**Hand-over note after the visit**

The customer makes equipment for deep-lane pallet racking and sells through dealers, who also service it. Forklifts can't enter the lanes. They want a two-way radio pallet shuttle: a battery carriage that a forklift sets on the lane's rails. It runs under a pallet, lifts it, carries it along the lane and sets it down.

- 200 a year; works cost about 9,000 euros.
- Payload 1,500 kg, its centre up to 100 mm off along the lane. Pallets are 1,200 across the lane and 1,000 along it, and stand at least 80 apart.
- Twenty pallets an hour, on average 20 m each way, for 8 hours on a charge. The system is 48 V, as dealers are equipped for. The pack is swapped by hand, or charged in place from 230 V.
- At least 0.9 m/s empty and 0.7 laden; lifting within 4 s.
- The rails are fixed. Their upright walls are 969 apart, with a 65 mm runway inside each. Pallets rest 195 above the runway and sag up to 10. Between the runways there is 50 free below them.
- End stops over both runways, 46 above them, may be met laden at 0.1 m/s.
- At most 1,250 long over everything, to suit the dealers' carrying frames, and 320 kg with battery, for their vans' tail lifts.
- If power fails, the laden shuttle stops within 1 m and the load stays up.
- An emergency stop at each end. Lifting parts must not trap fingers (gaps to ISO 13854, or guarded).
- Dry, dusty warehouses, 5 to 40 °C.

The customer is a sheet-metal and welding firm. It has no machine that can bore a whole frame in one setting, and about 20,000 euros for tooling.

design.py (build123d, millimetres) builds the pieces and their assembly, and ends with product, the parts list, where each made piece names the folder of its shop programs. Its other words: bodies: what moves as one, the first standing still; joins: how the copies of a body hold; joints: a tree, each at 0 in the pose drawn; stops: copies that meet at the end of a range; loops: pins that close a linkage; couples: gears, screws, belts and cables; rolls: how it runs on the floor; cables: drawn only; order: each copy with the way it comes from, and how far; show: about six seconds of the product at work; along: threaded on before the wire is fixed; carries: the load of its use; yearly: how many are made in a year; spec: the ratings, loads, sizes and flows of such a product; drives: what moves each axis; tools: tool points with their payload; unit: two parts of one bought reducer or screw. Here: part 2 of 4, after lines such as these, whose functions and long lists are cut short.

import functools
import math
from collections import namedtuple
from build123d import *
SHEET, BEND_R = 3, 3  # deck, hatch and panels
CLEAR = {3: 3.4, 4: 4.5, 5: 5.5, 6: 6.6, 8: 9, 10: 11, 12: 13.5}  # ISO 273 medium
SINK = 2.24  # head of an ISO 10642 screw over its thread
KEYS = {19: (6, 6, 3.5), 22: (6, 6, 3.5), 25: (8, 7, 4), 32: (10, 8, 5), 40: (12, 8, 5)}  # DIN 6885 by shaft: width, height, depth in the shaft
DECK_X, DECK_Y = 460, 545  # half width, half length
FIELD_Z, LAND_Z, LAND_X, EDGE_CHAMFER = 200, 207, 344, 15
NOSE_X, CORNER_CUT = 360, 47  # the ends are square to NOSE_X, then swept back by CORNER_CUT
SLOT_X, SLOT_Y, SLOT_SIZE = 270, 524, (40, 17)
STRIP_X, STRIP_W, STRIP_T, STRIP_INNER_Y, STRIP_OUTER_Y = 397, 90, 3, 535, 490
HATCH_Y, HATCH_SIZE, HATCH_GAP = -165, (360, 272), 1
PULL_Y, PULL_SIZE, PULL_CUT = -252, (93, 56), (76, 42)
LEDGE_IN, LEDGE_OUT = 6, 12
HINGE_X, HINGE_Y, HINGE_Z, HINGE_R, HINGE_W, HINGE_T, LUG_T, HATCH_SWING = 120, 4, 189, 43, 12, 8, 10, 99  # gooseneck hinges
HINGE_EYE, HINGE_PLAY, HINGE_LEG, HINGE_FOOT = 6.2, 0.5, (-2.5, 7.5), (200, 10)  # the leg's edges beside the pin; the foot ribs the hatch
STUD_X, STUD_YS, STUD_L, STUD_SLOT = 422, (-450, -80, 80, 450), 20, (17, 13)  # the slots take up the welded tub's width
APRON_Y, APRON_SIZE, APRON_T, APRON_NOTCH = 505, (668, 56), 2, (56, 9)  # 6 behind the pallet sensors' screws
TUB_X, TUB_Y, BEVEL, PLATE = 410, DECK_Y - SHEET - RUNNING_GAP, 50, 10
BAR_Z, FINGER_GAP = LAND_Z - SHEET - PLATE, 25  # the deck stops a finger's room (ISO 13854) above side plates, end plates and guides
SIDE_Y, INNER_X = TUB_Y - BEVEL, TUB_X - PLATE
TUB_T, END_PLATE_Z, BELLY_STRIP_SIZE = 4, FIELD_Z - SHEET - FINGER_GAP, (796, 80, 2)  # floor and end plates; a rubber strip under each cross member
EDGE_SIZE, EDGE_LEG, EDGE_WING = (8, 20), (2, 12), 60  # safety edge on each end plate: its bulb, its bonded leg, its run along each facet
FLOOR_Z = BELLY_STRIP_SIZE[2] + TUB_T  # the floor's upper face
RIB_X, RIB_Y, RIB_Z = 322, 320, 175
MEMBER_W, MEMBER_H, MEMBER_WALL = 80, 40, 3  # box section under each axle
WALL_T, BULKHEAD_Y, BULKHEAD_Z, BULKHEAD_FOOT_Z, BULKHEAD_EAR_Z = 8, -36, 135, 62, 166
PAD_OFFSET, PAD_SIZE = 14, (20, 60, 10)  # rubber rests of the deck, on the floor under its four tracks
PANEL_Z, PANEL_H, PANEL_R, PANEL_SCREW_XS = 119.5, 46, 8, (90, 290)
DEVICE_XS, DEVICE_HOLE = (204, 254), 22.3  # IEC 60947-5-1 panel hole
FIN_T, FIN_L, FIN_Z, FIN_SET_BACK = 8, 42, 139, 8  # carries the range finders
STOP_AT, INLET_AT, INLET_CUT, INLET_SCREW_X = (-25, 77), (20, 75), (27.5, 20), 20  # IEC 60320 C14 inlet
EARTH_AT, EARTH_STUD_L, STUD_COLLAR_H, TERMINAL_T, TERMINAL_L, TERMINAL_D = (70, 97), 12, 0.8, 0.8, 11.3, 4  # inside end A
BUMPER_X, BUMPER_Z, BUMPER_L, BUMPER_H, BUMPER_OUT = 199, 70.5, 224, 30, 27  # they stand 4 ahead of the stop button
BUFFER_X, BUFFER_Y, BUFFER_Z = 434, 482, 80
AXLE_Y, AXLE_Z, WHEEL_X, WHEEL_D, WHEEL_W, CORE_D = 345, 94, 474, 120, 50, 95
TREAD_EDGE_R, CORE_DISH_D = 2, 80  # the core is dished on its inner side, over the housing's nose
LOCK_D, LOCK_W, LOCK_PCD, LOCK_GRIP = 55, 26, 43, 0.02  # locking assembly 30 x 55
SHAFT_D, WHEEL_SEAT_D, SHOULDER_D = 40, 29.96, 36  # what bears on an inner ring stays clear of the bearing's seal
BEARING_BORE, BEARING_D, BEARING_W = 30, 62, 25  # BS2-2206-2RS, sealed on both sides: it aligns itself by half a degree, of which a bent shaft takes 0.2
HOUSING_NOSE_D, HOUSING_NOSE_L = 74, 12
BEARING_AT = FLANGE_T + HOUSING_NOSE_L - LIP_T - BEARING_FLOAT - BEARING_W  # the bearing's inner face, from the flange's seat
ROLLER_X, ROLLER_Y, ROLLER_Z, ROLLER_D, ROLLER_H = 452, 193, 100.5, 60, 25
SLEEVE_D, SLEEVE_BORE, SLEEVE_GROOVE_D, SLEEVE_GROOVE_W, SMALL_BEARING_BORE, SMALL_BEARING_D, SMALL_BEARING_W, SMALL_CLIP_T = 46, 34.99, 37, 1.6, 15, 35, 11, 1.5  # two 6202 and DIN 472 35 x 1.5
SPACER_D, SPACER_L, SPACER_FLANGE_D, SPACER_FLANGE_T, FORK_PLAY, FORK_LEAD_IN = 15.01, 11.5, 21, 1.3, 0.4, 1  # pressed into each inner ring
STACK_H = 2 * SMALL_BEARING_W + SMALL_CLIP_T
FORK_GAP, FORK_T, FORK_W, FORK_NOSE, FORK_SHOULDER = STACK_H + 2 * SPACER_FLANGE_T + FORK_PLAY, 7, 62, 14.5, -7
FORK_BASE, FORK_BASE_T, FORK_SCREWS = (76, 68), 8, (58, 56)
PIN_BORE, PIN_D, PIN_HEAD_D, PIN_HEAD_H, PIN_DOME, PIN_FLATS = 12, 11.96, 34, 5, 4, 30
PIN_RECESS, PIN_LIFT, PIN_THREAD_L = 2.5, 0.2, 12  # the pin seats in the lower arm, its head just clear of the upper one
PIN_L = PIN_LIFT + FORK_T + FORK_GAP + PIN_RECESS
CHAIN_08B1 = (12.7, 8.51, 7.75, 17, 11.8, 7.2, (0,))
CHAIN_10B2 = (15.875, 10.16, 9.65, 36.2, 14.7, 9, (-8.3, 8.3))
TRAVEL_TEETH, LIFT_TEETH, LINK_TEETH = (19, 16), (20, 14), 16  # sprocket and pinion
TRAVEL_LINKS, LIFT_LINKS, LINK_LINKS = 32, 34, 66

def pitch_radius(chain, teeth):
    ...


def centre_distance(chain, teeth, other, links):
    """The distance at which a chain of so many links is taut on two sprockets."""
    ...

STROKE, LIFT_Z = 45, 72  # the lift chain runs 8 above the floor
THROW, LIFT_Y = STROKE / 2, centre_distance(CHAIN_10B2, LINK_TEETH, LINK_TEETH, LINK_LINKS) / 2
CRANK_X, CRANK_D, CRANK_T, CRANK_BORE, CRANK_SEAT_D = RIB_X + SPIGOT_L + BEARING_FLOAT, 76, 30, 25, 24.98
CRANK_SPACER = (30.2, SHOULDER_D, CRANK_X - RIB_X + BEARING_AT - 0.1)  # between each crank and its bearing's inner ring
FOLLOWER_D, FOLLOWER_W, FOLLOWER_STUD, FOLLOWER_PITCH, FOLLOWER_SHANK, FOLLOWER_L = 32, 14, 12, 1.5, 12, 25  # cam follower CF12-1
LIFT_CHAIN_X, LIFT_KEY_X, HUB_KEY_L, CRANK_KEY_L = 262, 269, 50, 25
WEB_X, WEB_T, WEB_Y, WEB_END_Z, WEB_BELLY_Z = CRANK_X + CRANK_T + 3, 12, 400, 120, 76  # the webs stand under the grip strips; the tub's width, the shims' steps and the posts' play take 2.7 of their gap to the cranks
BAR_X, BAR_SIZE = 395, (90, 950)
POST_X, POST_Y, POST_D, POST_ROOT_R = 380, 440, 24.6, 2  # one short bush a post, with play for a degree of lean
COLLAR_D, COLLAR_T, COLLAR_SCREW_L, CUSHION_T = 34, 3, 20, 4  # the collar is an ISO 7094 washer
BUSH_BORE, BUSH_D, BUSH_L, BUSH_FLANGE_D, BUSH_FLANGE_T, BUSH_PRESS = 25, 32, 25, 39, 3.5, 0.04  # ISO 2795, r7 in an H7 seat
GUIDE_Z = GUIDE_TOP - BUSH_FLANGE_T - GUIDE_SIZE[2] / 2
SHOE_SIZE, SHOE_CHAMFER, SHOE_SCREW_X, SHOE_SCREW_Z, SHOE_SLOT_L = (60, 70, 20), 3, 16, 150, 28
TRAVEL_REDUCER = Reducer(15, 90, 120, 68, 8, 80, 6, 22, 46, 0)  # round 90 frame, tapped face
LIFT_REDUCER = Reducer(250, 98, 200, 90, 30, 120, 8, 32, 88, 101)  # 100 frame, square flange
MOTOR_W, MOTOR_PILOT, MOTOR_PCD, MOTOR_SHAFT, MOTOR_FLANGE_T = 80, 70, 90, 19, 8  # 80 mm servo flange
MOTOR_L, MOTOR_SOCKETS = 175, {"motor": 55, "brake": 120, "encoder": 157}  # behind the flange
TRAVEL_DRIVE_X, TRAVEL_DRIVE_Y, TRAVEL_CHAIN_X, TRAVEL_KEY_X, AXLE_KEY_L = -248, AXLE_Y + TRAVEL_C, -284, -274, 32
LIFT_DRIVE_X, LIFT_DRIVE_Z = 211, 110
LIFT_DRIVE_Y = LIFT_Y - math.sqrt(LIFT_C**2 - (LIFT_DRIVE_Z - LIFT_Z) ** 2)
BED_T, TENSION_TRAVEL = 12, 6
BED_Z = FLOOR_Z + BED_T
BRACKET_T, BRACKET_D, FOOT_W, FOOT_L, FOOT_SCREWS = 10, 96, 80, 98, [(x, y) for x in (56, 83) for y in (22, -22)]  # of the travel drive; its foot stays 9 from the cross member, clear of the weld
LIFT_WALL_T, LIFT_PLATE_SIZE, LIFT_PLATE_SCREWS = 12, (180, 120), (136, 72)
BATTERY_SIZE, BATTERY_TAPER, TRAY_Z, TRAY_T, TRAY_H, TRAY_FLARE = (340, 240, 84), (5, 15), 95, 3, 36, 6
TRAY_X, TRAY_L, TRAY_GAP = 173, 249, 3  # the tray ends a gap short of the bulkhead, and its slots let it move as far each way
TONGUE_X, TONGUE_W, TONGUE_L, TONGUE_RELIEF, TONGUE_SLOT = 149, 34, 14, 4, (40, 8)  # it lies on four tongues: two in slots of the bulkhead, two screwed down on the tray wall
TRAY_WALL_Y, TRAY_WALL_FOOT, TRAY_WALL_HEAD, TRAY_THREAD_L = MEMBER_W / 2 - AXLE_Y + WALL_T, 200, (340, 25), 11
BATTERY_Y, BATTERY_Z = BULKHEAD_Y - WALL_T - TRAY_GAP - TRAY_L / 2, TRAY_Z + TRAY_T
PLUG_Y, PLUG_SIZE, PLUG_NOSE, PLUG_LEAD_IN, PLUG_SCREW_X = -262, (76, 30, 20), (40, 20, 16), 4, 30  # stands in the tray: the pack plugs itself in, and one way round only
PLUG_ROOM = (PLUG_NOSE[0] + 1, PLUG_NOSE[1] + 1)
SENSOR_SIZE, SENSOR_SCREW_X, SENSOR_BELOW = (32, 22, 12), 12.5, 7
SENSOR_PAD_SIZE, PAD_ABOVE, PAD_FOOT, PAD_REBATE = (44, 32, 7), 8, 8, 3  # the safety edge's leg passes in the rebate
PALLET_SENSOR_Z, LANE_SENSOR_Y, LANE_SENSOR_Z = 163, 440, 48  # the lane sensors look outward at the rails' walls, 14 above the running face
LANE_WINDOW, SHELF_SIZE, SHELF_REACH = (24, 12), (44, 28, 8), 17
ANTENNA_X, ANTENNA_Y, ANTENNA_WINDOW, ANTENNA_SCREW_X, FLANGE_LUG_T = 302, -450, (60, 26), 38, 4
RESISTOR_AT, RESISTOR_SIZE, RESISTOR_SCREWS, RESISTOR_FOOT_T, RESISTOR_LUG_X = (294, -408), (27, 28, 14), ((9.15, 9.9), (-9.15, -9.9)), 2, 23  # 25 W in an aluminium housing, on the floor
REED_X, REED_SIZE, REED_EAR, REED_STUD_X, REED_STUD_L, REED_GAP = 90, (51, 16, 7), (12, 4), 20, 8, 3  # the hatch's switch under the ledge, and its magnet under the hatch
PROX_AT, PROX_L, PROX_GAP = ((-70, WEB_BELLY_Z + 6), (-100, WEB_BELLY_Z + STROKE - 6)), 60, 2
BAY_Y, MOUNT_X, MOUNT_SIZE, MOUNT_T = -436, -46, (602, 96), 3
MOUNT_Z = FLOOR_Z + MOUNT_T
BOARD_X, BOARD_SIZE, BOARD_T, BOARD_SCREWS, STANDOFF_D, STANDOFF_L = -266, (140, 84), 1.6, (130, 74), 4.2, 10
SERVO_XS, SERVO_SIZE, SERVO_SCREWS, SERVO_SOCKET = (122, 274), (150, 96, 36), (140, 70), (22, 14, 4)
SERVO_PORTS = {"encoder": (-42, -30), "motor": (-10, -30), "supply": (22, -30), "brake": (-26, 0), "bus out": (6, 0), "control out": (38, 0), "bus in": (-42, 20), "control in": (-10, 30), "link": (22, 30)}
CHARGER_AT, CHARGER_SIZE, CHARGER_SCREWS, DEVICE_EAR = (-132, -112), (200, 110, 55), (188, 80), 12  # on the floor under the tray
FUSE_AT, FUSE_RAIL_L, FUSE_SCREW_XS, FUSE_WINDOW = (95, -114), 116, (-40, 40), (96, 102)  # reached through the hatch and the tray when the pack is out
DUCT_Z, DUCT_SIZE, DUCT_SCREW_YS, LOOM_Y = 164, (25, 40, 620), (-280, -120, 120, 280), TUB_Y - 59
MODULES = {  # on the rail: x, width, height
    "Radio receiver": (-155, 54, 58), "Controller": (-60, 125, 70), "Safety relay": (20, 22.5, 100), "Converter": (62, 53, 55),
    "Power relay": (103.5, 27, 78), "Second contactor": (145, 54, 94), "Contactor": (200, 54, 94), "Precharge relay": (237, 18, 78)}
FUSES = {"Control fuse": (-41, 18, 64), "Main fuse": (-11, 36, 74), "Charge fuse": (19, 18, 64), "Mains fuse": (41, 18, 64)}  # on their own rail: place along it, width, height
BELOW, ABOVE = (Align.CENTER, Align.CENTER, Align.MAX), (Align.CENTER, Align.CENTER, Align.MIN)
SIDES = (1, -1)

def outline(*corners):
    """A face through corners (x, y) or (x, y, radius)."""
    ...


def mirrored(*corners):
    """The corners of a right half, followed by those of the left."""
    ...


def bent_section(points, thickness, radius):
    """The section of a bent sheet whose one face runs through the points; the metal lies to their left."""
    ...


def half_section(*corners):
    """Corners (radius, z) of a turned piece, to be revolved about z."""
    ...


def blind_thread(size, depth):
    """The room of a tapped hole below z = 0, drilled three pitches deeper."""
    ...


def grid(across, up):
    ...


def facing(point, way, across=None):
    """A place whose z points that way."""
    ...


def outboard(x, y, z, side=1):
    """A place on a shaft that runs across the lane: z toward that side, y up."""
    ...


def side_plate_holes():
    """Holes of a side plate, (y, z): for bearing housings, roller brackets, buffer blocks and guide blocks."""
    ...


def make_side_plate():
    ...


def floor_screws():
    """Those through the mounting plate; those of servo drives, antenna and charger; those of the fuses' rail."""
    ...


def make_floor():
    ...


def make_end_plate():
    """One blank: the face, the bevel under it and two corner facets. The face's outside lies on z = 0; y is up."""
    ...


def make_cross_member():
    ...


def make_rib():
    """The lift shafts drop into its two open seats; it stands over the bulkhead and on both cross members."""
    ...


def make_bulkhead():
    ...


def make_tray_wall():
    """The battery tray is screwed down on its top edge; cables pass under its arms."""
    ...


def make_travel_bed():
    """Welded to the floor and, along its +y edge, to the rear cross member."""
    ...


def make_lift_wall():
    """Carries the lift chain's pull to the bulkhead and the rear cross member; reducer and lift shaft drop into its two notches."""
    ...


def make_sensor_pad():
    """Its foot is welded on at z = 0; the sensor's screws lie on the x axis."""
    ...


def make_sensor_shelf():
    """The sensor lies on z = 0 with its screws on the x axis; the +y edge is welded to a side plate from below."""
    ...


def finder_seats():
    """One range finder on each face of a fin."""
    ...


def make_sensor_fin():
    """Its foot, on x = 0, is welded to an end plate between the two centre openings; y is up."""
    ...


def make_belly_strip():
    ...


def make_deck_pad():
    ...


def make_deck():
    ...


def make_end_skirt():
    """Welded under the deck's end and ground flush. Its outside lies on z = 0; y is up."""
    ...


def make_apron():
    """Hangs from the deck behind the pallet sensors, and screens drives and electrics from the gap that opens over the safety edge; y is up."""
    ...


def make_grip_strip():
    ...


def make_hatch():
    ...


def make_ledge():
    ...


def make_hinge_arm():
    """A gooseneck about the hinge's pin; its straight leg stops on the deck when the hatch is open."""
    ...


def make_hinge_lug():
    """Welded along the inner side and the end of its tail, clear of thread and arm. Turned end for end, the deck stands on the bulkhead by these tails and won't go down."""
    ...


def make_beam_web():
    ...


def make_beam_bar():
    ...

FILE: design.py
def spacer_profile():
    return [(SPACER_D / 2 - 0.5, -SPACER_L), (SPACER_D / 2, 0.5 - SPACER_L), (SPACER_D / 2, 0), (SPACER_FLANGE_D / 2, 0), (SPACER_FLANGE_D / 2, SPACER_FLANGE_T)]


def make_roller_spacer():
    """Its flange seats on a bearing's inner ring at z = 0, so that the roller goes into its fork as one piece."""
    r = PIN_BORE / 2
    with BuildPart() as spacer:
        revolve(half_section((r, -SPACER_L), *spacer_profile(), (r + 0.5, SPACER_FLANGE_T), (r, SPACER_FLANGE_T - 0.5)))
    return spacer.part


def fork_outline():
    half = [(TUB_X - ROLLER_X + FORK_BASE_T, FORK_W / 2), (FORK_SHOULDER, FORK_W / 2), (FORK_NOSE, FORK_NOSE)]
    return half + [(x, -y) for x, y in reversed(half)]


def make_roller_bracket():
    """About the roller's middle; it seats on the side plate at -x."""
    back = TUB_X - ROLLER_X
    with BuildPart() as bracket:
        with BuildSketch(Plane.YZ.offset(back)):
            Rectangle(*FORK_BASE)
            with Locations(*grid(*FORK_SCREWS)):
                Circle(6 / 2, mode=Mode.SUBTRACT)
        extrude(amount=FORK_BASE_T)
        for z in (FORK_GAP / 2, -FORK_GAP / 2 - FORK_T):
            with BuildSketch(Plane.XY.offset(z)):
                add(outline(*fork_outline()))
            extrude(amount=FORK_T)
        with BuildSketch(Plane.XZ):  # lead-in of the mouth
            add(outline((FORK_NOSE, FORK_GAP / 2 + FORK_LEAD_IN), (FORK_NOSE - FORK_LEAD_IN, FORK_GAP / 2), (FORK_NOSE - FORK_LEAD_IN, -FORK_GAP / 2), (FORK_NOSE, -FORK_GAP / 2 - FORK_LEAD_IN)))
        extrude(amount=FORK_W / 2, both=True, mode=Mode.SUBTRACT)
        with Locations((0, 0, -FORK_GAP / 2 - PIN_RECESS)):
            Cylinder(PIN_BORE / 2, PIN_L, align=ABOVE, mode=Mode.SUBTRACT)
        with Locations(facing((0, 0, -FORK_GAP / 2 - FORK_T), (0, 0, -1))):
            CounterSinkHole(CLEAR[6] / 2, SINK * 3, FORK_T, counter_sink_angle=90)
        chamfer(bracket.edges().filter_by(GeomType.CIRCLE).filter_by(lambda edge: edge.radius == PIN_BORE / 2).sort_by(Axis.Z)[-1], 0.5)
    return bracket.part


def make_roller_pin():
    """Its head's underside lies on z = 0; a screw from below draws its end into the bracket's lower arm."""
    r = PIN_D / 2
    with BuildPart() as pin:
        revolve(half_section((0, PIN_HEAD_H), (PIN_HEAD_D / 2, PIN_HEAD_H, PIN_DOME), (PIN_HEAD_D / 2, 0), (r, 0), (r, 0.5 - PIN_L), (r - 0.5, -PIN_L), (0, -PIN_L)))
        Box(PIN_FLATS, 2 * PIN_HEAD_D, 3 * PIN_L, mode=Mode.INTERSECT)  # spanner flats
        with Locations(facing((0, 0, -PIN_L), (0, 0, -1))):
            add(blind_thread(6, PIN_THREAD_L), mode=Mode.SUBTRACT)
    return pin.part


# ---------------------------------------------------------------- lift and drives

def keyway_top(bore):
    return bore / 2 + KEYS[bore][1] - KEYS[bore][2] + 0.3


def make_crank():
    """Keyway and set screw point up, the follower's hole down; that is reamed for the stud's plain shank and tapped beyond it."""
    r, bore = CRANK_D / 2, CRANK_BORE / 2
    with BuildPart() as crank:
        revolve(half_section((bore + 0.5, 0), (r - 0.5, 0), (r, 0.5), (r, CRANK_T - 0.5), (r - 0.5, CRANK_T), (bore + 0.5, CRANK_T), (bore, CRANK_T - 0.5), (bore, 0.5)))
        with BuildSketch():
            Rectangle(KEYS[CRANK_BORE][0], keyway_top(CRANK_BORE), align=(Align.CENTER, Align.MIN))
            with Locations((0, -THROW)):
                Circle(FOLLOWER_STUD / 2)
        extrude(amount=CRANK_T, mode=Mode.SUBTRACT)
        with Locations(facing((0, 0, CRANK_T / 2), (0, 1, 0))):
            Cylinder(6 / 2, CRANK_D, align=ABOVE, mode=Mode.SUBTRACT)
    return crank.part


def make_crank_spacer():
    bore, outside, length = CRANK_SPACER
    with BuildPart() as spacer:
        Cylinder(outside / 2, length, align=BELOW)
        Hole(bore / 2)
        chamfer(spacer.edges().filter_by(GeomType.CIRCLE).sort_by(SortBy.RADIUS)[:2], 0.5)
    return spacer.part


def screw_circle(diameter):
    return grid(diameter / math.sqrt(2), diameter / math.sqrt(2))


def make_travel_bracket():
    """The reducer seats on x = 0; the slots in the foot tension the chain."""
    height = AXLE_Z - BED_Z
    with BuildPart() as angle:
        with BuildSketch(Plane.XZ):
            add(bent_section([(0, height), (0, 0), (FOOT_L, 0)], BRACKET_T, 1.5 * BRACKET_T))
        extrude(amount=FOOT_W / 2, both=True)
        with BuildSketch(Plane.YZ):
            with Locations((0, height)):
                Circle(BRACKET_D / 2)
        extrude(amount=BRACKET_T)
        with BuildSketch(Plane.YZ):
            with Locations((0, height)):
                Circle(TRAVEL_REDUCER.pilot / 2 + 0.15)
                with Locations(*screw_circle(TRAVEL_REDUCER.circle)):
                    Circle(CLEAR[TRAVEL_REDUCER.screw] / 2)
        extrude(amount=BRACKET_T, mode=Mode.SUBTRACT)
        with BuildSketch():
            with Locations(*FOOT_SCREWS):
                SlotCenterToCenter(TENSION_TRAVEL, CLEAR[8], rotation=90)
        extrude(amount=BRACKET_T, mode=Mode.SUBTRACT)
    return angle.part


def make_lift_plate():
    """The reducer seats on z = 0; the slots tension the chain."""
    with BuildPart() as plate:
        with BuildSketch():
            RectangleRounded(*LIFT_PLATE_SIZE, 10)
            Circle(LIFT_REDUCER.pilot / 2 + 0.15, mode=Mode.SUBTRACT)
            with Locations(*grid(*LIFT_PLATE_SCREWS)):
                SlotCenterToCenter(TENSION_TRAVEL, CLEAR[12], mode=Mode.SUBTRACT)
        extrude(amount=PLATE)
        with Locations(*screw_circle(LIFT_REDUCER.circle)):
            Hole(LIFT_REDUCER.screw / 2)
    return plate.part


SHOE_Z = LIFT_Z + pitch_radius(CHAIN_10B2, LINK_TEETH) + CHAIN_10B2[4] / 2
SHOE_SLOTS = [(side * SHOE_SCREW_X, SHOE_SCREW_Z - SHOE_Z + SHOE_SLOT_L / 2 - 1) for side in SIDES]


def make_chain_shoe():
    """Set down on the link chain's slack upper run, it takes up 3.5 mm of chain; its sole lies on y = 0."""
    with BuildPart() as shoe:
        Box(*SHOE_SIZE, align=(Align.CENTER, Align.MIN, Align.MIN))
        chamfer(shoe.edges().filter_by(Axis.X).group_by(Axis.Y)[0], SHOE_CHAMFER)
        with BuildSketch():
            with Locations(*SHOE_SLOTS):
                SlotCenterToCenter(SHOE_SLOT_L, CLEAR[6], rotation=90)
        extrude(amount=SHOE_SIZE[2], mode=Mode.SUBTRACT)
    return shoe.part


def tray_screws():
    """Those in the tray's front tongues, and the plug's, (x, y) in the tray's own place."""
    return [(side * TONGUE_X, TRAY_WALL_Y - WALL_T / 2 - BATTERY_Y) for side in SIDES], [(side * PLUG_SCREW_X, PLUG_Y - BATTERY_Y) for side in SIDES]


def make_battery_tray():
    """Its sides lean outward and the plug's screws lie flush, so that a pack that has passed the hatch finds its seat."""
    y, edge, (slots, plug_screws) = TRAY_L / 2, 2 * TRAY_T + 1, tray_screws()
    with BuildPart() as tray:
        with BuildSketch(Plane.XZ):
            add(bent_section([(-TRAY_X - TRAY_FLARE, TRAY_H), (-TRAY_X, 0), (TRAY_X, 0), (TRAY_X + TRAY_FLARE, TRAY_H)], TRAY_T, TRAY_T))
        extrude(amount=y - edge, both=True)
        with BuildSketch(Plane.YZ):
            add(bent_section([(-y, TRAY_H), (-y, 0), (y, 0), (y, TRAY_H)], TRAY_T, TRAY_T))
        extrude(amount=TONGUE_X - TONGUE_W / 2 - TONGUE_RELIEF, both=True)
        with BuildSketch():
            with GridLocations(2 * TONGUE_X, 0, 2, 1):
                RectangleRounded(TONGUE_W, TRAY_L + 2 * TONGUE_L, 4)
        extrude(amount=TRAY_T)
        with BuildSketch():
            with Locations(*slots):
                SlotCenterToCenter(2 * TRAY_GAP, CLEAR[4], rotation=90)
            with Locations((0, PLUG_Y - BATTERY_Y)):
                Rectangle(*PLUG_ROOM)
            with Locations((FUSE_AT[0], FUSE_AT[1] - BATTERY_Y)):
                RectangleRounded(*FUSE_WINDOW, 8)
        extrude(amount=TRAY_T, mode=Mode.SUBTRACT)
        with Locations(*[(x, y, TRAY_T) for x, y in plug_screws]):
            CounterSinkHole(CLEAR[4] / 2, SINK * 2, TRAY_T, counter_sink_angle=90)
    return tray.part


def make_mounting_plate():
    with BuildPart() as plate:
        with BuildSketch():
            RectangleRounded(*MOUNT_SIZE, 4)
            with Locations(*[(x - MOUNT_X, y - BAY_Y) for x, y in floor_screws()[0]]):
                Circle(CLEAR[4] / 2, mode=Mode.SUBTRACT)
            with Locations(*[(BOARD_X - MOUNT_X + x, y) for x, y in grid(*BOARD_SCREWS)]):
                Circle(STANDOFF_D / 2, mode=Mode.SUBTRACT)  # for M3 clinch standoffs
        extrude(amount=MOUNT_T)
    return plate.part


def make_interface_board():
    with BuildPart() as board:
        with BuildSketch():
            Rectangle(*BOARD_SIZE)
            with Locations(*grid(*BOARD_SCREWS)):
                Circle(3.2 / 2, mode=Mode.SUBTRACT)
        extrude(amount=BOARD_T)
    return board.part


# ---------------------------------------------------------------- bought: fasteners, bearings and wheels

def hex_socket(across_flats, top, depth):
    return Solid.extrude(Face(Wire.make_polygon([Vector(across_flats / math.sqrt(3), 0, top).rotate(Axis.Z, 60 * k) for k in range(6)])), (0, 0, -depth))


@functools.cache
def make_cap_screw(size, length):
    head, key = {3: (5.5, 2.5), 4: (7, 3), 6: (10, 5), 8: (13, 6), 12: (18, 10)}[size]
    with BuildPart() as screw:
        Cylinder(head / 2, size, align=ABOVE)
        Cylinder(size / 2, length, align=BELOW)
        add(hex_socket(key, size, 0.55 * size), mode=Mode.SUBTRACT)
    return screw.part


@functools.cache
def make_countersunk_screw(size, length):
    head = SINK * size / 2
    with BuildPart() as screw:
        revolve(half_section((0, 0), (head, 0), (size / 2, size / 2 - head), (size / 2, -length), (0, -length)))
        add(hex_socket({3: 2, 4: 2.5, 6: 4, 8: 5}[size], 0, 0.44 * size), mode=Mode.SUBTRACT)
    return screw.part


def make_collar_screw():
    with BuildPart() as screw:
        Cylinder(8, 6, align=ABOVE)
        Cylinder(5, COLLAR_SCREW_L, align=BELOW)
        add(hex_socket(7, 6, 4.5), mode=Mode.SUBTRACT)
    return screw.part


def make_set_screw():
    with BuildPart() as screw:
        Cylinder(3, 6, align=BELOW)
        add(hex_socket(3, 0, 3), mode=Mode.SUBTRACT)
    return screw.part


def make_hinge_pin():
    with BuildPart() as pin:
        revolve(half_section((0, -9.5), (2.5, -9.5), (2.5, 0), (2.99, 0), (2.99, 10), (5, 10), (5, 14.5), (0, 14.5)))
        add(hex_socket(3, 14.5, 2.5), mode=Mode.SUBTRACT)
    return pin.part


def make_weld_stud(size, length, collar_d, collar_h):
    with BuildPart() as stud:
        Cylinder(collar_d / 2, collar_h, align=ABOVE)
        Cylinder(size / 2, length, align=ABOVE)
    return stud.part


def make_nut(size, across_flats, height):
    with BuildPart() as nut:
        with BuildSketch():
            RegularPolygon(across_flats / 2, 6, major_radius=False)
            Circle(size / 2, mode=Mode.SUBTRACT)
        extrude(amount=height)
    return nut.part


def make_ring_terminal():
    """For an M5 stud; its barrel points along +x."""
    r = TERMINAL_D / 2
    with BuildPart() as terminal:
        with BuildSketch():
            Circle(4.75)
            Rectangle(7.1, 3.4, align=(Align.MIN, Align.CENTER))
            Circle(2.65, mode=Mode.SUBTRACT)
        extrude(amount=TERMINAL_T)
        with BuildSketch(Plane.YZ.offset(TERMINAL_L)):
            with Locations((0, r)):
                Circle(r)
                Circle(r - TERMINAL_T, mode=Mode.SUBTRACT)
        extrude(amount=-4.8)
    return terminal.part


def make_flange_nut():
    with BuildPart() as nut:
        add(make_nut(8, 13, 8))
        revolve(half_section((4, 0), (8.95, 0), (8.95, 1.2), (6.4, 2.3), (4, 2.3)))
    return nut.part


@functools.cache
def make_ring(bore, outside, height):
    """A washer, shim or standoff."""
    with BuildPart() as ring:
        Cylinder(outside / 2, height, align=ABOVE)
        Hole(bore / 2)
    return ring.part


def ball_track(diameter, width, across):
    """Where the balls or rollers stand in the inner ring, (radius, z)."""
    r, low, high = diameter / 2, (width - across) / 2, (width + across) / 2
    return [(r, low), (r - 1.5, low), (r - 1.5, high), (r, high)]


def make_outer_ring(bore, outside, width):
    with BuildPart() as ring:  # with its balls or rollers, and its seals
        race = outside / 2 - 0.22 * (outside - bore)
        revolve(half_section((outside / 2 - 0.5, 0), (outside / 2, 0.5), (outside / 2, width - 0.5), (outside / 2 - 0.5, width), (race, width), (race, width - 0.3), (bore / 2, width - 0.3),
                             *reversed(ball_track(bore, width, 0.4 * width)), (bore / 2, 0.3), (race, 0.3), (race, 0)))
    return ring.part


def make_inner_ring(bore, outside, width, corner=0.5):
    with BuildPart() as ring:
        revolve(half_section((bore / 2 + corner, 0), (outside / 2, 0), *ball_track(outside, width, 0.4 * width + 0.04), (outside / 2, width), (bore / 2 + corner, width), (bore / 2, width - corner), (bore / 2, corner)))
    return ring.part


def make_circlip(groove, back, thickness):
    with BuildPart() as clip:
        with BuildSketch():
            Circle(groove / 2)
            with Locations((0, -0.2 * back)):
                Circle(groove / 2 - 0.8 * back, mode=Mode.SUBTRACT)
            Rectangle(7, groove, align=(Align.CENTER, Align.MAX), mode=Mode.SUBTRACT)
        extrude(amount=thickness)
    return clip.part


def make_key(shaft_d, length):
    """Lies along z, in a shaft about the z axis."""
    width, height, depth = KEYS[shaft_d]
    with BuildPart() as key:
        with BuildSketch(Plane((0, shaft_d / 2 - depth, 0), (0, 0, 1), (0, 1, 0))):
            SlotOverall(length, width)
        extrude(amount=height)
    return key.part


def make_bush():
    r, seat, end = BUSH_BORE / 2, (BUSH_D + BUSH_PRESS) / 2, BUSH_FLANGE_T - BUSH_L
    with BuildPart() as bush:
        revolve(half_section((r + 0.5, BUSH_FLANGE_T), (BUSH_FLANGE_D / 2, BUSH_FLANGE_T), (BUSH_FLANGE_D / 2, 0), (seat, 0), (seat, end + 0.6), (seat - 0.6, end), (r, end), (r, BUSH_FLANGE_T - 0.5)))
    return bush.part

def make_wheel_core():
    """Its outer face lies on z = 0; its hub stops on the bearing's inner ring."""
    r, hub, dish = BEARING_BORE / 2, TUB_X + BEARING_AT + BEARING_W - WHEEL_X, HOUSING_NOSE_L - WHEEL_W
    with BuildPart() as core:
        revolve(half_section((LOCK_D / 2 + 0.5, 0), (CORE_D / 2, 0), (CORE_D / 2, -WHEEL_W), (CORE_DISH_D / 2, -WHEEL_W), (CORE_DISH_D / 2, dish, 2), (SHOULDER_D / 2, dish, 2), (SHOULDER_D / 2, hub),
                             (r + 0.5, hub), (r, hub + 0.5), (r, -LOCK_W), (LOCK_D / 2, -LOCK_W), (LOCK_D / 2, -0.5)))
    return core.part


def make_wheel_tread():
    with BuildPart() as tread:
        revolve(half_section((CORE_D / 2, 0), (CORE_D / 2, -WHEEL_W), (WHEEL_D / 2, -WHEEL_W, TREAD_EDGE_R), (WHEEL_D / 2, 0, TREAD_EDGE_R)))
    return tread.part


def make_locking_assembly():
    """As tightened; its face lies on z = 0."""
    with BuildPart() as lock:
        Cylinder(LOCK_D / 2 + LOCK_GRIP, LOCK_W, align=BELOW)
        chamfer(lock.edges().sort_by(Axis.Z)[0], 0.5)
        Hole(WHEEL_SEAT_D / 2 - LOCK_GRIP)
        for k in (0, 1, 3, 4, 6, 7, 8, 10, 11):  # clamping screws
            add(hex_socket(5, 0, 4).moved(Rot(0, 0, 360 * k / 14) * Pos(LOCK_PCD / 2, 0)), mode=Mode.SUBTRACT)
        with PolarLocations(LOCK_PCD / 2, 2, start_angle=360 * 5 / 14):  # jacking holes
            Hole(4, 10)
    return lock.part


def make_follower_stud():
    with BuildPart() as stud:
        revolve(half_section((0, -FOLLOWER_L), (FOLLOWER_STUD / 2, -FOLLOWER_L), (FOLLOWER_STUD / 2, 0), (11, 0), (11, 2), (9, 2), (9, FOLLOWER_W), (11, FOLLOWER_W), (11, FOLLOWER_W + 1.2), (0, FOLLOWER_W + 1.2)))
        add(hex_socket(6, FOLLOWER_W + 1.2, 5), mode=Mode.SUBTRACT)
    return stud.part


def make_follower_roller():
    low, high = 0.8, FOLLOWER_W + 0.8
    with BuildPart() as roller:
        revolve(half_section((11.2, low), (FOLLOWER_D / 2, low, 0.6), (FOLLOWER_D / 2, high, 0.6), (11.2, high), (11.2, FOLLOWER_W - 0.05), (9.02, FOLLOWER_W - 0.05), (9.02, 2.05), (11.2, 2.05)))
    return roller.part


# ---------------------------------------------------------------- bought: chains, motors and reducers

def hub_of(chain, teeth):
    """A sprocket hub's radius, its end and its set screw, behind the middle of the teeth."""
    length = 40 if len(chain[6]) > 1 else 28
    end = chain[6][-1] + chain[5] / 2 - length
    return min(math.floor(pitch_radius(chain, teeth) - chain[4] / 2 - 1.5), 32), end, end + 7.5


def make_sprocket(chain, teeth, bore):
    """Keyway, set screw and a tooth gap point along +y; the hub along -z."""
    pitch, roller, _, _, _, width, rows = chain
    r, (hub, end, screw), seat = pitch_radius(chain, teeth), hub_of(chain, teeth), 0.52 * roller
    with BuildSketch() as wheel:
        Circle(r + 0.22 * pitch)
        with PolarLocations(r, teeth, start_angle=90):
            Circle(seat, mode=Mode.SUBTRACT)
            add(outline((-0.42 * seat, 0.9 * seat), (-0.42 * seat, -0.9 * seat), (1.2 * seat, -1.7 * seat), (1.2 * seat, 1.7 * seat)), mode=Mode.SUBTRACT)
    with BuildPart() as sprocket:
        with Locations((0, 0, end)):
            Cylinder(hub, rows[-1] + width / 2 - end, align=ABOVE)
        for z in rows:
            extrude(wheel.sketch.moved(Pos(0, 0, z - width / 2)), amount=width, dir=(0, 0, 1))
        Hole(bore / 2)
        Box(KEYS[bore][0], keyway_top(bore), -4 * end, align=(Align.CENTER, Align.MIN, Align.CENTER), mode=Mode.SUBTRACT)
        with Locations(facing((0, 0, screw), (0, 1, 0))):
            Cylinder(3, hub, align=ABOVE, mode=Mode.SUBTRACT)
    return sprocket.part


def chain_pins(chain, teeth, other, links, heading):
    """The pins of a chain round a sprocket at the origin and another at that heading, and the turn that meshes the other."""
    r1, r2, distance = pitch_radius(chain, teeth), pitch_radius(chain, other), centre_distance(chain, teeth, other, links)
    lean = math.degrees(math.asin((r1 - r2) / distance))
    run, wrap, phase = distance * math.cos(math.radians(lean)) / chain[0], other * (0.5 - lean / 180), (heading - lean) * teeth / 360 % 1
    pins = []
    for s in (k + phase for k in range(links)):
        if s < run:
            pin = Vector(s * chain[0], r1).rotate(Axis.Z, -lean)
        elif s < run + wrap:
            pin = Vector(distance, 0) + Vector(0, r2).rotate(Axis.Z, -lean - (s - run) * 360 / other)
        elif s < 2 * run + wrap:
            pin = Vector((2 * run + wrap - s) * chain[0], -r1).rotate(Axis.Z, lean)
        else:
            pin = Vector(0, -r1).rotate(Axis.Z, lean - (s - 2 * run - wrap) * 360 / teeth)
        pins.append(pin.rotate(Axis.Z, heading))
    return pins, (heading - lean - (phase - run) * 360 / other) % (360 / other)


def make_chain(chain, *drive):
    _, roller, inside, outside, height, _, rows = chain
    pins = chain_pins(chain, *drive)[0]
    with BuildSketch() as plates:
        with Locations(*[Location((a + b) / 2, (0, 0, math.degrees(math.atan2(b.Y - a.Y, b.X - a.X)))) for a, b in zip(pins, pins[1:] + pins[:1])]):
            Rectangle(chain[0] - 2, 0.75 * height)
        with Locations(*pins):
            Circle(height / 2)
    edges = [1 - outside / 2, *[z + side * inside / 2 for z in rows for side in (-1, 1)], outside / 2 - 1]
    with BuildPart() as loop:
        for low, high in zip(edges[::2], edges[1::2]):
            extrude(plates.sketch.moved(Pos(0, 0, low)), amount=high - low, dir=(0, 0, 1))
        with Locations(*pins):
            Cylinder(roller / 2, outside - 4)
    return loop.part


TRAVEL_CHAIN = (CHAIN_08B1, *TRAVEL_TEETH, TRAVEL_LINKS, 180)
LIFT_CHAIN = (CHAIN_10B2, *LIFT_TEETH, LIFT_LINKS, math.degrees(math.atan2(LIFT_DRIVE_Z - LIFT_Z, LIFT_DRIVE_Y - LIFT_Y)))
LINK_CHAIN = (CHAIN_10B2, LINK_TEETH, LINK_TEETH, LINK_LINKS, 0)
ADAPTER_L, MOTOR_SHAFT_L, SOCKET_H, REDUCER_THREAD_L, REDUCER_FLANGE_T = 36, 35, 8, 14, 10
HUB_END, SUN_END, CARRIER_END = 39, 52, 58  # inside a reducer, from the motor's face


def make_reducer(reducer):
    """Its mounting face lies on z = 0, the motor's adapter at its far end."""
    length, r = reducer.length, reducer.shaft / 2 + 0.02
    with BuildPart() as case:
        Cylinder(reducer.body / 2, length - ADAPTER_L, align=BELOW)
        Cylinder(reducer.pilot / 2, reducer.pilot_l, align=ABOVE)
        if reducer.flange:
            with BuildSketch():
                RectangleRounded(reducer.flange, reducer.flange, 8)
            extrude(amount=-REDUCER_FLANGE_T)
        with BuildSketch(Plane.XY.offset(-length)):
            RectangleRounded(MOTOR_W, MOTOR_W, 6)
        extrude(amount=ADAPTER_L)
        revolve(half_section((0, reducer.pilot_l), (r, reducer.pilot_l), (r, CARRIER_END + 0.3 - length), (17.02, CARRIER_END + 0.3 - length), (17.02, 4 - length),
                             (MOTOR_PILOT / 2, 4 - length), (MOTOR_PILOT / 2, -length), (0, -length)), mode=Mode.SUBTRACT)
        with Locations(*screw_circle(reducer.circle)):
            Hole((CLEAR[reducer.screw] if reducer.flange else reducer.screw) / 2, REDUCER_THREAD_L)
        with Locations(*[(x, y, -length) for x, y in screw_circle(MOTOR_PCD)]):
            Hole(3, REDUCER_THREAD_L)
    return case.part


def make_reducer_output(reducer):
    length, r, out = reducer.length, reducer.shaft / 2, reducer.shaft_l
    with BuildPart() as output:
        revolve(half_section((0, SUN_END + 0.3 - length), (6.3, SUN_END + 0.3 - length), (6.3, HUB_END + 0.3 - length), (17, HUB_END + 0.3 - length), (17, CARRIER_END - length),
                             (r, CARRIER_END - length), (r, out - 1), (r - 1, out), (0, out)))
        with Locations((0, 0, (reducer.pilot_l + out) / 2)):
            add(make_key(reducer.shaft, out - reducer.pilot_l - 8))
    return output.part


def make_reducer_input():
    """The clamping hub with the sun gear, from the motor's face."""
    with BuildPart() as hub:
        revolve(half_section((MOTOR_SHAFT / 2, 5), (17, 5), (17, HUB_END), (6, HUB_END), (6, SUN_END), (0, SUN_END), (0, MOTOR_SHAFT_L), (MOTOR_SHAFT / 2, MOTOR_SHAFT_L)))
        Box(KEYS[MOTOR_SHAFT][0], keyway_top(MOTOR_SHAFT), MOTOR_SHAFT_L, align=(Align.CENTER, Align.MIN, Align.MIN), mode=Mode.SUBTRACT)
    return hub.part


def make_motor():
    with BuildPart() as motor:
        with BuildSketch():
            RectangleRounded(MOTOR_W, MOTOR_W, 6)
            with Locations(*screw_circle(MOTOR_PCD)):
                Circle(CLEAR[6] / 2, mode=Mode.SUBTRACT)
        extrude(amount=-MOTOR_FLANGE_T)
        with BuildSketch():
            Rectangle(MOTOR_W, MOTOR_W)
            with Locations(*grid(MOTOR_W, MOTOR_W)):
                RectangleRounded(30, 30, 6, mode=Mode.SUBTRACT)
        extrude(amount=-MOTOR_L)
        Cylinder(MOTOR_PILOT / 2 - 0.02, 3, align=ABOVE)
        with Locations(*[facing((0, MOTOR_W / 2, -z), (0, 1, 0)) for z in MOTOR_SOCKETS.values()]):
            Cylinder(9, SOCKET_H, align=ABOVE)
        r = MOTOR_SHAFT / 2 + 0.02
        revolve(half_section((0, 3), (r, 3), (r, -19.5), (21.5, -19.5), (21.5, -85.5), (r, -85.5), (r, -100.5), (0, -100.5)), mode=Mode.SUBTRACT)
    return motor.part


def make_rotor():
    r = MOTOR_SHAFT / 2
    with BuildPart() as rotor:
        revolve(half_section((0, MOTOR_SHAFT_L), (r - 1, MOTOR_SHAFT_L), (r, MOTOR_SHAFT_L - 1), (r, -20), (21, -20), (21, -85), (r, -85), (r, -100), (0, -100)))
        with Locations((0, 0, 20)):
            add(make_key(MOTOR_SHAFT, 25))
    return rotor.part


# ---------------------------------------------------------------- bought: panel devices, with the panel's front on z = 0

BARREL_D, BARREL_L, NUT_H, BLOCK_END, LAMP_END, CONTACT_BLOCK = 22, 15, 5, 48, 42, (35, 27)
BEZEL_H, COLLAR_OUT, LENS_OUT, STOP_COLLAR, STOP_OUT = 11, 9, 17, 12, 20


def panel_device(head_d, head_h, behind, well_d=0):
    with BuildPart() as body:
        revolve(half_section((0, head_h), (head_d / 2, head_h, 1), (head_d / 2, 0), (BARREL_D / 2, 0), (BARREL_D / 2, -behind), (0, -behind)))
        if well_d:
            with Locations((0, 0, head_h)):
                Hole(well_d / 2, 5)
    return body.part


def lens(diameter, low, high, edge):
    with BuildPart() as cap:
        revolve(half_section((0, low), (diameter / 2, low), (diameter / 2, high, edge), (0, high)))
    return cap.part


def make_button_body():
    return panel_device(25, BEZEL_H, BARREL_L, 18)


def make_button_cap():
    return lens(18, BEZEL_H - 5, BEZEL_H + 0.5, 0.5)


def make_signal_body():
    return panel_device(29, COLLAR_OUT, LAMP_END)


def make_lamp_lens():
    return lens(29, COLLAR_OUT, LENS_OUT, 1.5)


def make_buzzer_cap():
    with BuildPart() as cap:
        add(lens(28, COLLAR_OUT, LENS_OUT - 1, 1.5))
        with BuildSketch(Plane.XY.offset(LENS_OUT - 1)):  # sound slots
            for k in range(4):
                SlotArc(CenterArc((0, 0), 10, 90 * k + 18, 54), 1.6)
            with PolarLocations(10, 4):
                Circle(1)
            Circle(0.8)
        extrude(amount=-4, mode=Mode.SUBTRACT)
    return cap.part


def make_stop_body():
    return panel_device(29, STOP_COLLAR, BARREL_L)


def make_stop_head():
    with BuildPart() as head:
        add(lens(40, STOP_COLLAR, STOP_OUT, 4))
        with BuildSketch(Plane.XY.offset(STOP_OUT)):  # arrows that show the way to release it
            for k in range(3):
                SlotArc(CenterArc((0, 0), 12.5, 120 * k + 90, 65), 1.8)
                with Locations(Rot(0, 0, 120 * k + 90) * Pos(12.5, 0)):
                    RegularPolygon(2.8, 3, rotation=-90)
        extrude(amount=-0.6, mode=Mode.SUBTRACT)
    return head.part


def make_ring_nut():
    with BuildPart() as nut:
        with BuildSketch(Plane.XY.offset(-SHEET)):
            Circle(14)
            with PolarLocations(14, 8):
                Circle(1, mode=Mode.SUBTRACT)
            Circle(BARREL_D / 2, mode=Mode.SUBTRACT)
        extrude(amount=-NUT_H)
    return nut.part


def make_contact_block():
    with BuildPart() as block:
        with BuildSketch(Plane.XY.offset(-SHEET - NUT_H - 1)):
            RectangleRounded(*CONTACT_BLOCK, 2)
        extrude(amount=SHEET + NUT_H + 1 - BLOCK_END)
        Hole(BARREL_D / 2, BARREL_L)
    return block.part


def make_inlet():
    pins = ((-7, -2), (7, -2), (0, 2))
    with BuildPart() as inlet:
        with BuildSketch():
            add(outline(*mirrored((14, 11.5, 2), (INLET_SCREW_X + 7.5, 0, 4), (14, -11.5, 2))))
        extrude(amount=3)
        with BuildSketch():
            RectangleRounded(INLET_CUT[0] - 0.4, INLET_CUT[1] - 0.4, 2.3)
        extrude(amount=-16)
        with BuildSketch(Plane.XY.offset(3)):
            RectangleRounded(29, 21, 2)
        extrude(amount=2)
        with BuildSketch(Plane.XY.offset(5)):
            add(outline(*mirrored((12.3, 8.3), (12.3, -3.3), (7.3, -8.3))))
        extrude(amount=-17, mode=Mode.SUBTRACT)
        with Locations(*[(x, -y, -9) for x, y in pins]):
            Box(2, 4, 24)
        with Locations(*[(side * INLET_SCREW_X, 0, 3) for side in SIDES]):
            CounterSinkHole(CLEAR[3] / 2, SINK * 1.5, counter_sink_angle=90)
    return inlet.part


def make_pull():
    """A recessed pull that clips into the hatch; its flange's underside lies on z = 0."""
    w, h = PULL_CUT[0] - 0.4, PULL_CUT[1] - 0.4
    with BuildPart() as pull:
        with BuildSketch():
            RectangleRounded(*PULL_SIZE, 3)
        extrude(amount=4)
        fillet(pull.edges().group_by(Axis.Z)[-1], 2)
        Box(w - 8, h, 14, align=BELOW)
        with Locations((0, 0, -1)):
            Box(60, h - 4, 11.5, align=BELOW, mode=Mode.SUBTRACT)  # room for the fingers
        with Locations((0, h / 2 - 19, 4)):
            Box(60, 24, 6, align=BELOW, mode=Mode.SUBTRACT)
        with BuildSketch(Plane.XZ):  # two spring legs with barbs
            for side in SIDES:
                add(outline(*[(side * x, z) for x, z in ((w / 2 - 4.5, -14), (w / 2, -14), (w / 2, -7), (w / 2 + 0.8, -SHEET), (w / 2, -SHEET), (w / 2, -1), (w / 2 - 1.2, -1), (w / 2 - 1.2, -12.8), (w / 2 - 4.5, -12.8))]))
        extrude(amount=8, both=True)
    return pull.part


# ---------------------------------------------------------------- bought: electrics

RAIL_H, MODULE_DEPTH, MODULE_STEP = 7.5, 90, 15


def make_battery():
    """Its foot tapers, and has the socket for the tray's plug."""
    (x, y, z), (inset, foot) = BATTERY_SIZE, BATTERY_TAPER
    with BuildPart() as pack:
        with BuildSketch():
            RectangleRounded(x - 2 * inset, y - 2 * inset, 10 - inset)
        with BuildSketch(Plane.XY.offset(foot)):
            RectangleRounded(x, y, 10)
        loft(ruled=True)
        extrude(pack.faces().sort_by(Axis.Z)[-1], amount=z - foot)
        with Locations((0, PLUG_Y - BATTERY_Y)):
            Box(*PLUG_ROOM, PLUG_NOSE[2], align=ABOVE, mode=Mode.SUBTRACT)
        with Locations((0, 0, z)):  # recessed handle
            Box(120, 70, 26, align=BELOW, mode=Mode.SUBTRACT)
            Box(120, 16, 7, align=BELOW)
    return pack.part


def make_battery_plug():
    """It seats under the tray at z = 0, with its nose up through it."""
    with BuildPart() as plug:
        Box(*PLUG_SIZE, align=BELOW)
        Box(*PLUG_NOSE[:2], PLUG_NOSE[2] + TRAY_T, align=ABOVE)
        chamfer(plug.edges().group_by(Axis.Z)[-1], PLUG_LEAD_IN)
        with GridLocations(2 * PLUG_SCREW_X, 0, 2, 1):
            Hole(4 / 2, PLUG_SIZE[2] / 2)
    return plug.part


def make_sensor():
    """Its screws lie on the x axis, its lens looks along +y."""
    with BuildPart() as sensor:
        with BuildSketch():
            with Locations((0, SENSOR_SIZE[1] / 2 - SENSOR_BELOW)):
                RectangleRounded(*SENSOR_SIZE[:2], 2)
            with GridLocations(2 * SENSOR_SCREW_X, 0, 2, 1):
                Circle(3.2 / 2, mode=Mode.SUBTRACT)
        extrude(amount=SENSOR_SIZE[2])
    return sensor.part


def make_proximity_switch():
    with BuildPart() as switch:
        Cylinder(6, PROX_L, align=ABOVE)
    return switch.part


def make_safety_edge():
    """Stands on an end plate, flush with its outside, which lies on z = 0; y is up. Its hollow bulb switches after 2 mm and gives 10 more."""
    wing = EDGE_WING / math.sqrt(2)
    face = [(-wing, -NOSE_X - wing), (0, -NOSE_X), (0, NOSE_X), (-wing, NOSE_X + wing)]
    with BuildPart() as edge:
        with BuildSketch(Plane.ZX):
            add(bent_section(face, EDGE_SIZE[0], 1))
        extrude(amount=EDGE_SIZE[1])
        fillet(edge.edges().group_by(Axis.Y)[-1], 3)
        with BuildSketch(Plane.ZX):
            add(bent_section(face, TUB_T + EDGE_LEG[0], TUB_T - EDGE_LEG[0]))
            add(bent_section(face, TUB_T, TUB_T), mode=Mode.SUBTRACT)
        extrude(amount=-EDGE_LEG[1])
    return edge.part


def make_reed_case():
    """The hatch's switch and its magnet have the same case, which seats on z = 0."""
    with BuildPart() as case:
        with BuildSketch():
            RectangleRounded(*REED_SIZE[:2], 2)
        extrude(amount=REED_EAR[1])
        Box(REED_SIZE[0] - 2 * REED_EAR[0], *REED_SIZE[1:], align=ABOVE)
        with GridLocations(2 * REED_STUD_X, 0, 2, 1):
            Hole(CLEAR[3] / 2)
            Cylinder(2.5, 1, align=ABOVE, mode=Mode.SUBTRACT)  # room for the stud's collar
    return case.part


def make_resistor():
    length, width, height = RESISTOR_SIZE
    with BuildPart() as resistor:
        Box(length, width, RESISTOR_FOOT_T, align=ABOVE)
        Box(length, height, height, align=ABOVE)
        fillet(resistor.edges().filter_by(Axis.X).group_by(Axis.Z)[-1], 4)
        with Locations((0, 0, height / 2)):
            Box(2 * RESISTOR_LUG_X + 4, 3, 2, align=BELOW)  # its two solder lugs
        with Locations(*RESISTOR_SCREWS):
            Hole(3.2 / 2)
    return resistor.part


def make_rail(length, screws):
    with BuildPart() as rail:
        with BuildSketch(Plane.YZ):
            add(outline(*mirrored((13.5, 0), (13.5, RAIL_H - 1), (17.5, RAIL_H - 1), (17.5, RAIL_H), (12.5, RAIL_H), (12.5, 1))))
        extrude(amount=length / 2, both=True)
        with Locations(*[(x, 0) for x in screws]):
            Hole(CLEAR[4] / 2)
    return rail.part


def make_module(name):
    """A device that clips on a rail, whose top lies on z = 0; terminals are on its shoulders and its two ends."""
    _, width, height = (MODULES | FUSES)[name]
    y, shoulder = MODULE_DEPTH / 2, height - MODULE_STEP
    with BuildPart() as module:
        with BuildSketch(Plane.YZ):
            add(outline(*mirrored((22.5, height), (22.5, shoulder), (y, shoulder), (y, -4), (20.5, -4), (20.5, 10), (18.8, 10), (18.8, -4), (17.8, -4), (16.9, -1), (17.5, -1), (17.5, 10), (16, 10), (16, 0))))
        extrude(amount=width / 2, both=True)
    return module.part


def flanged_case(size, screws):
    with BuildPart() as case:
        Box(*size[:2], FLANGE_LUG_T, align=ABOVE)
        Box(size[0] - 2 * DEVICE_EAR, *size[1:], align=ABOVE)
        with Locations(*grid(*screws)):
            Hole(CLEAR[4] / 2)
    return case.part


def make_charger():
    return flanged_case(CHARGER_SIZE, CHARGER_SCREWS)


def make_servo_drive():
    with BuildPart() as drive:
        add(flanged_case(SERVO_SIZE, SERVO_SCREWS))
        with Locations(*[(x, y, SERVO_SIZE[2]) for x, y in SERVO_PORTS.values()]):
            Box(*SERVO_SOCKET, align=BELOW, mode=Mode.SUBTRACT)
    return drive.part


def make_antenna():
    """Its radome lies flush in the floor, whose upper face is z = 0."""
    with BuildPart() as antenna:
        with BuildSketch():
            RectangleRounded(2 * ANTENNA_SCREW_X + 14, ANTENNA_WINDOW[1] + 14, 4)
            with GridLocations(2 * ANTENNA_SCREW_X, 0, 2, 1):
                Circle(CLEAR[4] / 2, mode=Mode.SUBTRACT)
        extrude(amount=FLANGE_LUG_T)
        with BuildSketch():
            RectangleRounded(ANTENNA_WINDOW[0] - 1, ANTENNA_WINDOW[1] - 1, 4)
        extrude(amount=-TUB_T)
    return antenna.part


def make_duct():
    deep, high, length = DUCT_SIZE
    with BuildPart() as duct:
        with Locations((deep / 2, 0, 0)):
            Box(deep, length, high)
            Box(deep - 3, length, high - 3, mode=Mode.SUBTRACT)
        with Locations((deep, 0, 0)):
            Box(4, length, 16, mode=Mode.SUBTRACT)
        with Locations(*[outboard(0, y, 0) for y in DUCT_SCREW_YS]):
            Hole(CLEAR[4] / 2, 2)
    return duct.part


# ---------------------------------------------------------------- assembly

HALF_TURNS = [Location(), Rot(0, 0, 180)]  # right and left side; end A and end B
CORNERS = [(1, -1), (1, 1), (-1, 1), (-1, -1)]  # front right, rear right, rear left, front left
END_FACES = [turn * Pos(0, -TUB_Y, 0) * Location(Plane.XZ) for turn in HALF_TURNS]
PANEL_FRONTS = [face * Pos(0, 0, SHEET) for face in END_FACES]
SIDE_FACES = [outboard(side * INNER_X, 0, 0, side) for side in SIDES]
WHEEL_HOUSINGS = [outboard(sx * TUB_X, sy * AXLE_Y, AXLE_Z, sx) for sx, sy in CORNERS]
LIFT_HOUSINGS = [outboard(sx * RIB_X, sy * LIFT_Y, LIFT_Z, -sx) for sx, sy in CORNERS]
HOUSINGS = WHEEL_HOUSINGS + LIFT_HOUSINGS
WHEELS = [outboard(sx * WHEEL_X, sy * AXLE_Y, AXLE_Z, sx) for sx, sy in CORNERS]
ROLLERS = [Location((sx * ROLLER_X, sy * ROLLER_Y, ROLLER_Z), (0, 0, 90 - 90 * sx)) for sx, sy in CORNERS]
BUFFERS = [facing((sx * BUFFER_X, sy * BUFFER_Y, BUFFER_Z), (0, sy, 0), (sx, 0, 0)) for sx, sy in CORNERS]
GUIDES = [Location((sx * POST_X, sy * POST_Y, GUIDE_Z), (0, 0, 90 - 90 * sx)) for sx, sy in CORNERS]
POSTS = [guide * Pos(0, 0, BAR_Z - GUIDE_Z) for guide in GUIDES]
CRANKS = [outboard(sx * CRANK_X, sy * LIFT_Y, LIFT_Z, sx) for sx, sy in CORNERS]
FOLLOWERS = [crank * Pos(0, -THROW, CRANK_T) for crank in CRANKS]
BUMPERS = [face * Pos(side * BUMPER_X, BUMPER_Z) for face in END_FACES for side in SIDES]
STUDS = [turn * Location((STUD_X, y, BAR_Z + PLATE), (180, 0, 0)) for turn in HALF_TURNS for y in STUD_YS]
SENSOR_PADS = [facing((sx * SLOT_X, sy * (TUB_Y - TUB_T), PALLET_SENSOR_Z), (0, -sy, 0), (sy, 0, 0)) for sx, sy in CORNERS]
SHELVES = [turn * Location((SHELF_REACH - INNER_X, -LANE_SENSOR_Y, LANE_SENSOR_Z - SENSOR_SIZE[2] / 2), (0, 0, 90)) for turn in HALF_TURNS]
SENSORS = [pad * Pos(0, 0, SENSOR_PAD_SIZE[2]) for pad in SENSOR_PADS] + SHELVES  # four for the pallet, two for the rails
FINS = [face * facing((-FIN_T / 2, 0, -TUB_T), (1, 0, 0), (0, 0, -1)) for face in END_FACES]
FINDERS = [fin * seat for fin in FINS for seat in finder_seats()]
BUTTONS, SIGNALS = [[front * Pos(side * x, PANEL_Z) for front in PANEL_FRONTS for x in DEVICE_XS] for side in (-1, 1)]
STOPS = [front * Pos(*STOP_AT) for front in PANEL_FRONTS]
TRAVEL_FOOT = Location((TRAVEL_DRIVE_X, TRAVEL_DRIVE_Y, BED_Z), (0, 0, 180))
TRAVEL_FACE, LIFT_FACE = outboard(TRAVEL_DRIVE_X, TRAVEL_DRIVE_Y, AXLE_Z, -1), outboard(LIFT_DRIVE_X, LIFT_DRIVE_Y, LIFT_DRIVE_Z)
MOTOR_FACES = [TRAVEL_FACE * Pos(0, 0, -TRAVEL_REDUCER.length), LIFT_FACE * Pos(0, 0, -LIFT_REDUCER.length)]
TRAVEL_TURN, LIFT_TURN = Rot(0, 0, chain_pins(*TRAVEL_CHAIN)[1]), Rot(0, 0, chain_pins(*LIFT_CHAIN)[1])
HUB_OUTBOARD = Rot(0, 180, 0)
SPROCKETS = [  # place, chain, teeth, bore: on the axle, the travel reducer, the rear lift shaft, the lift reducer, then the link chain's two
    (outboard(TRAVEL_CHAIN_X, AXLE_Y, AXLE_Z, -1), CHAIN_08B1, TRAVEL_TEETH[0], SHAFT_D),
    (outboard(TRAVEL_CHAIN_X, TRAVEL_DRIVE_Y, AXLE_Z, -1) * TRAVEL_TURN, CHAIN_08B1, TRAVEL_TEETH[1], TRAVEL_REDUCER.shaft),
    (outboard(LIFT_CHAIN_X, LIFT_Y, LIFT_Z) * HUB_OUTBOARD, CHAIN_10B2, LIFT_TEETH[0], SHAFT_D),
    (outboard(LIFT_CHAIN_X, LIFT_DRIVE_Y, LIFT_DRIVE_Z) * LIFT_TURN * HUB_OUTBOARD, CHAIN_10B2, LIFT_TEETH[1], LIFT_REDUCER.shaft),
    *[(outboard(-LIFT_CHAIN_X, end * LIFT_Y, LIFT_Z, -1) * HUB_OUTBOARD, CHAIN_10B2, LINK_TEETH, SHAFT_D) for end in (-1, 1)]]
LOCATING = [n for n in range(1, 9) if CORNERS[(n - 1) % 4][0] < 0]  # the housings on the left
INLET = PANEL_FRONTS[0] * Pos(*INLET_AT)
EARTH = END_FACES[0] * Location((*EARTH_AT, -TUB_T), (0, 180, 0))
FUSE_RAIL = Location((*FUSE_AT, FLOOR_Z), (0, 0, 90))
TRAY = Pos(0, BATTERY_Y, TRAY_Z)
REED_Y = HATCH_Y - HATCH_SIZE[1] / 2 + LEDGE_IN - REED_SIZE[1] / 2
REEDS = [Location((REED_X, y, z), (180, 0, 0)) for y, z in ((REED_Y, FIELD_Z - 2 * SHEET), (REED_Y + REED_SIZE[1] + REED_GAP, FIELD_Z - SHEET))]  # switch and magnet
REED_STUDS = [reed * Pos(side * REED_STUD_X, 0) for reed in REEDS for side in SIDES]
SHOE = facing((-LIFT_CHAIN_X, BULKHEAD_Y, SHOE_Z), (0, 1, 0), (-1, 0, 0))


def on_key(place, bore, z):
    """A set screw 6 long whose tip bears on the key."""
    return place * facing((0, keyway_top(bore) - 0.3 + 6, z), (0, 1, 0))


def each(places, points, z=0, flip=False):
    return [place * Location((x, y, z), (180 * flip, 0, 0)) for place in places for x, y in points]


def on_rail(name):
    return FUSE_RAIL * Pos(FUSES[name][0], 0, RAIL_H) if name in FUSES else Pos(MODULES[name][0], BAY_Y, MOUNT_Z + RAIL_H)


def at(places, piece):
    return [place * piece for place in places]


if __name__ == "__main__":
    _, fork_holes, block_holes, guide_holes = side_plate_holes()
    small_bearings = [roller * Pos(0, 0, z) for roller in ROLLERS for z in (-STACK_H / 2, SMALL_CLIP_T / 2)]
    mount_screws, device_screws, rail_screws = floor_screws()
    tongue_screws, plug_screws = tray_screws()
    reed_case, reed_stud = make_reed_case(), make_weld_stud(3, REED_STUD_L, 4.5, STUD_COLLAR_H)
    reducer_input, motor, rotor, button_cap, signal_body, sensor = make_reducer_input(), make_motor(), make_rotor(), make_button_cap(), make_signal_body(), make_sensor()
    assembly = Compound(children=[
        Pos(0, 0, FLOOR_Z - TUB_T) * make_floor(),  # Floor-1
        *at(SIDE_FACES, make_side_plate()),  # Side plate
        *at(END_FACES, make_end_plate()),  # End plate
        *at([Pos(0, end * AXLE_Y, FLOOR_Z + MEMBER_H / 2) for end in (-1, 1)], make_cross_member()),  # Cross member
        *at([outboard(x, 0, 0) for x in (RIB_X, -RIB_X - PLATE)], make_rib()),  # Rib
        Pos(0, BULKHEAD_Y, 0) * Location(Plane.XZ) * make_bulkhead(),  # Bulkhead-1
        Pos(0, TRAY_WALL_Y, 0) * Location(Plane.XZ) * make_tray_wall(),  # Tray wall-1
        TRAVEL_FOOT * Pos(0, 0, -BED_T) * make_travel_bed(),  # Travel bed-1
        outboard(LIFT_DRIVE_X + PLATE, 0, 0) * make_lift_wall(),  # Lift wall-1

        *at(SENSOR_PADS, make_sensor_pad()),  # Sensor pad
        *at(SHELVES, make_sensor_shelf()),  # Sensor shelf
        *at(FINS, make_sensor_fin()),  # Sensor fin
        *at([Pos(0, end * AXLE_Y) for end in (-1, 1)], make_belly_strip()),  # Belly strip
        *at([Pos(sx * (WEB_X + WEB_T / 2), sy * LIFT_Y + PAD_OFFSET, FLOOR_Z) for sx, sy in CORNERS], make_deck_pad()),  # Deck pad

        Location() * make_deck(),  # Deck-1
        *at([turn * Pos(0, -DECK_Y, 0) * Location(Plane.XZ) for turn in HALF_TURNS], make_end_skirt()),  # End skirt
        *at([turn * Pos(0, APRON_T - APRON_Y, FIELD_Z - SHEET) * Location(Plane.XZ) for turn in HALF_TURNS], make_apron()),  # Apron
        *at([turn * Pos(STRIP_X, 0, LAND_Z) for turn in HALF_TURNS], make_grip_strip()),  # Grip strip
        Pos(0, HATCH_Y, FIELD_Z - 2 * SHEET) * make_ledge(),  # Ledge-1
        *at([outboard(x, HINGE_Y, HINGE_Z) for x in (HINGE_X - LUG_T, -HINGE_X)], make_hinge_lug()),  # Hinge lug
        *at([outboard(side * HINGE_X, HINGE_Y, HINGE_Z, side) for side in SIDES], make_hinge_pin()),  # Hinge pin
        Pos(0, HATCH_Y, FIELD_Z - SHEET) * make_hatch(),  # Hatch-1
        *at([outboard(x, HINGE_Y, HINGE_Z) for x in (HINGE_X + HINGE_PLAY, -HINGE_X - HINGE_PLAY - HINGE_T)], make_hinge_arm()),  # Hinge arm
        Pos(0, PULL_Y, FIELD_Z) * make_pull(),  # Pull-1
        *at(STUDS, make_weld_stud(8, STUD_L, 11, 3.5)),  # Deck stud
        *at(each(STUDS, [(0, 0)], PLATE), make_flange_nut()),  # Deck nut
        *at([outboard(x, 0, 0) for x in (WEB_X, -WEB_X - WEB_T)], make_beam_web()),  # Beam web
        *at([turn * Pos(BAR_X, 0, BAR_Z) for turn in HALF_TURNS], make_beam_bar()),  # Beam bar
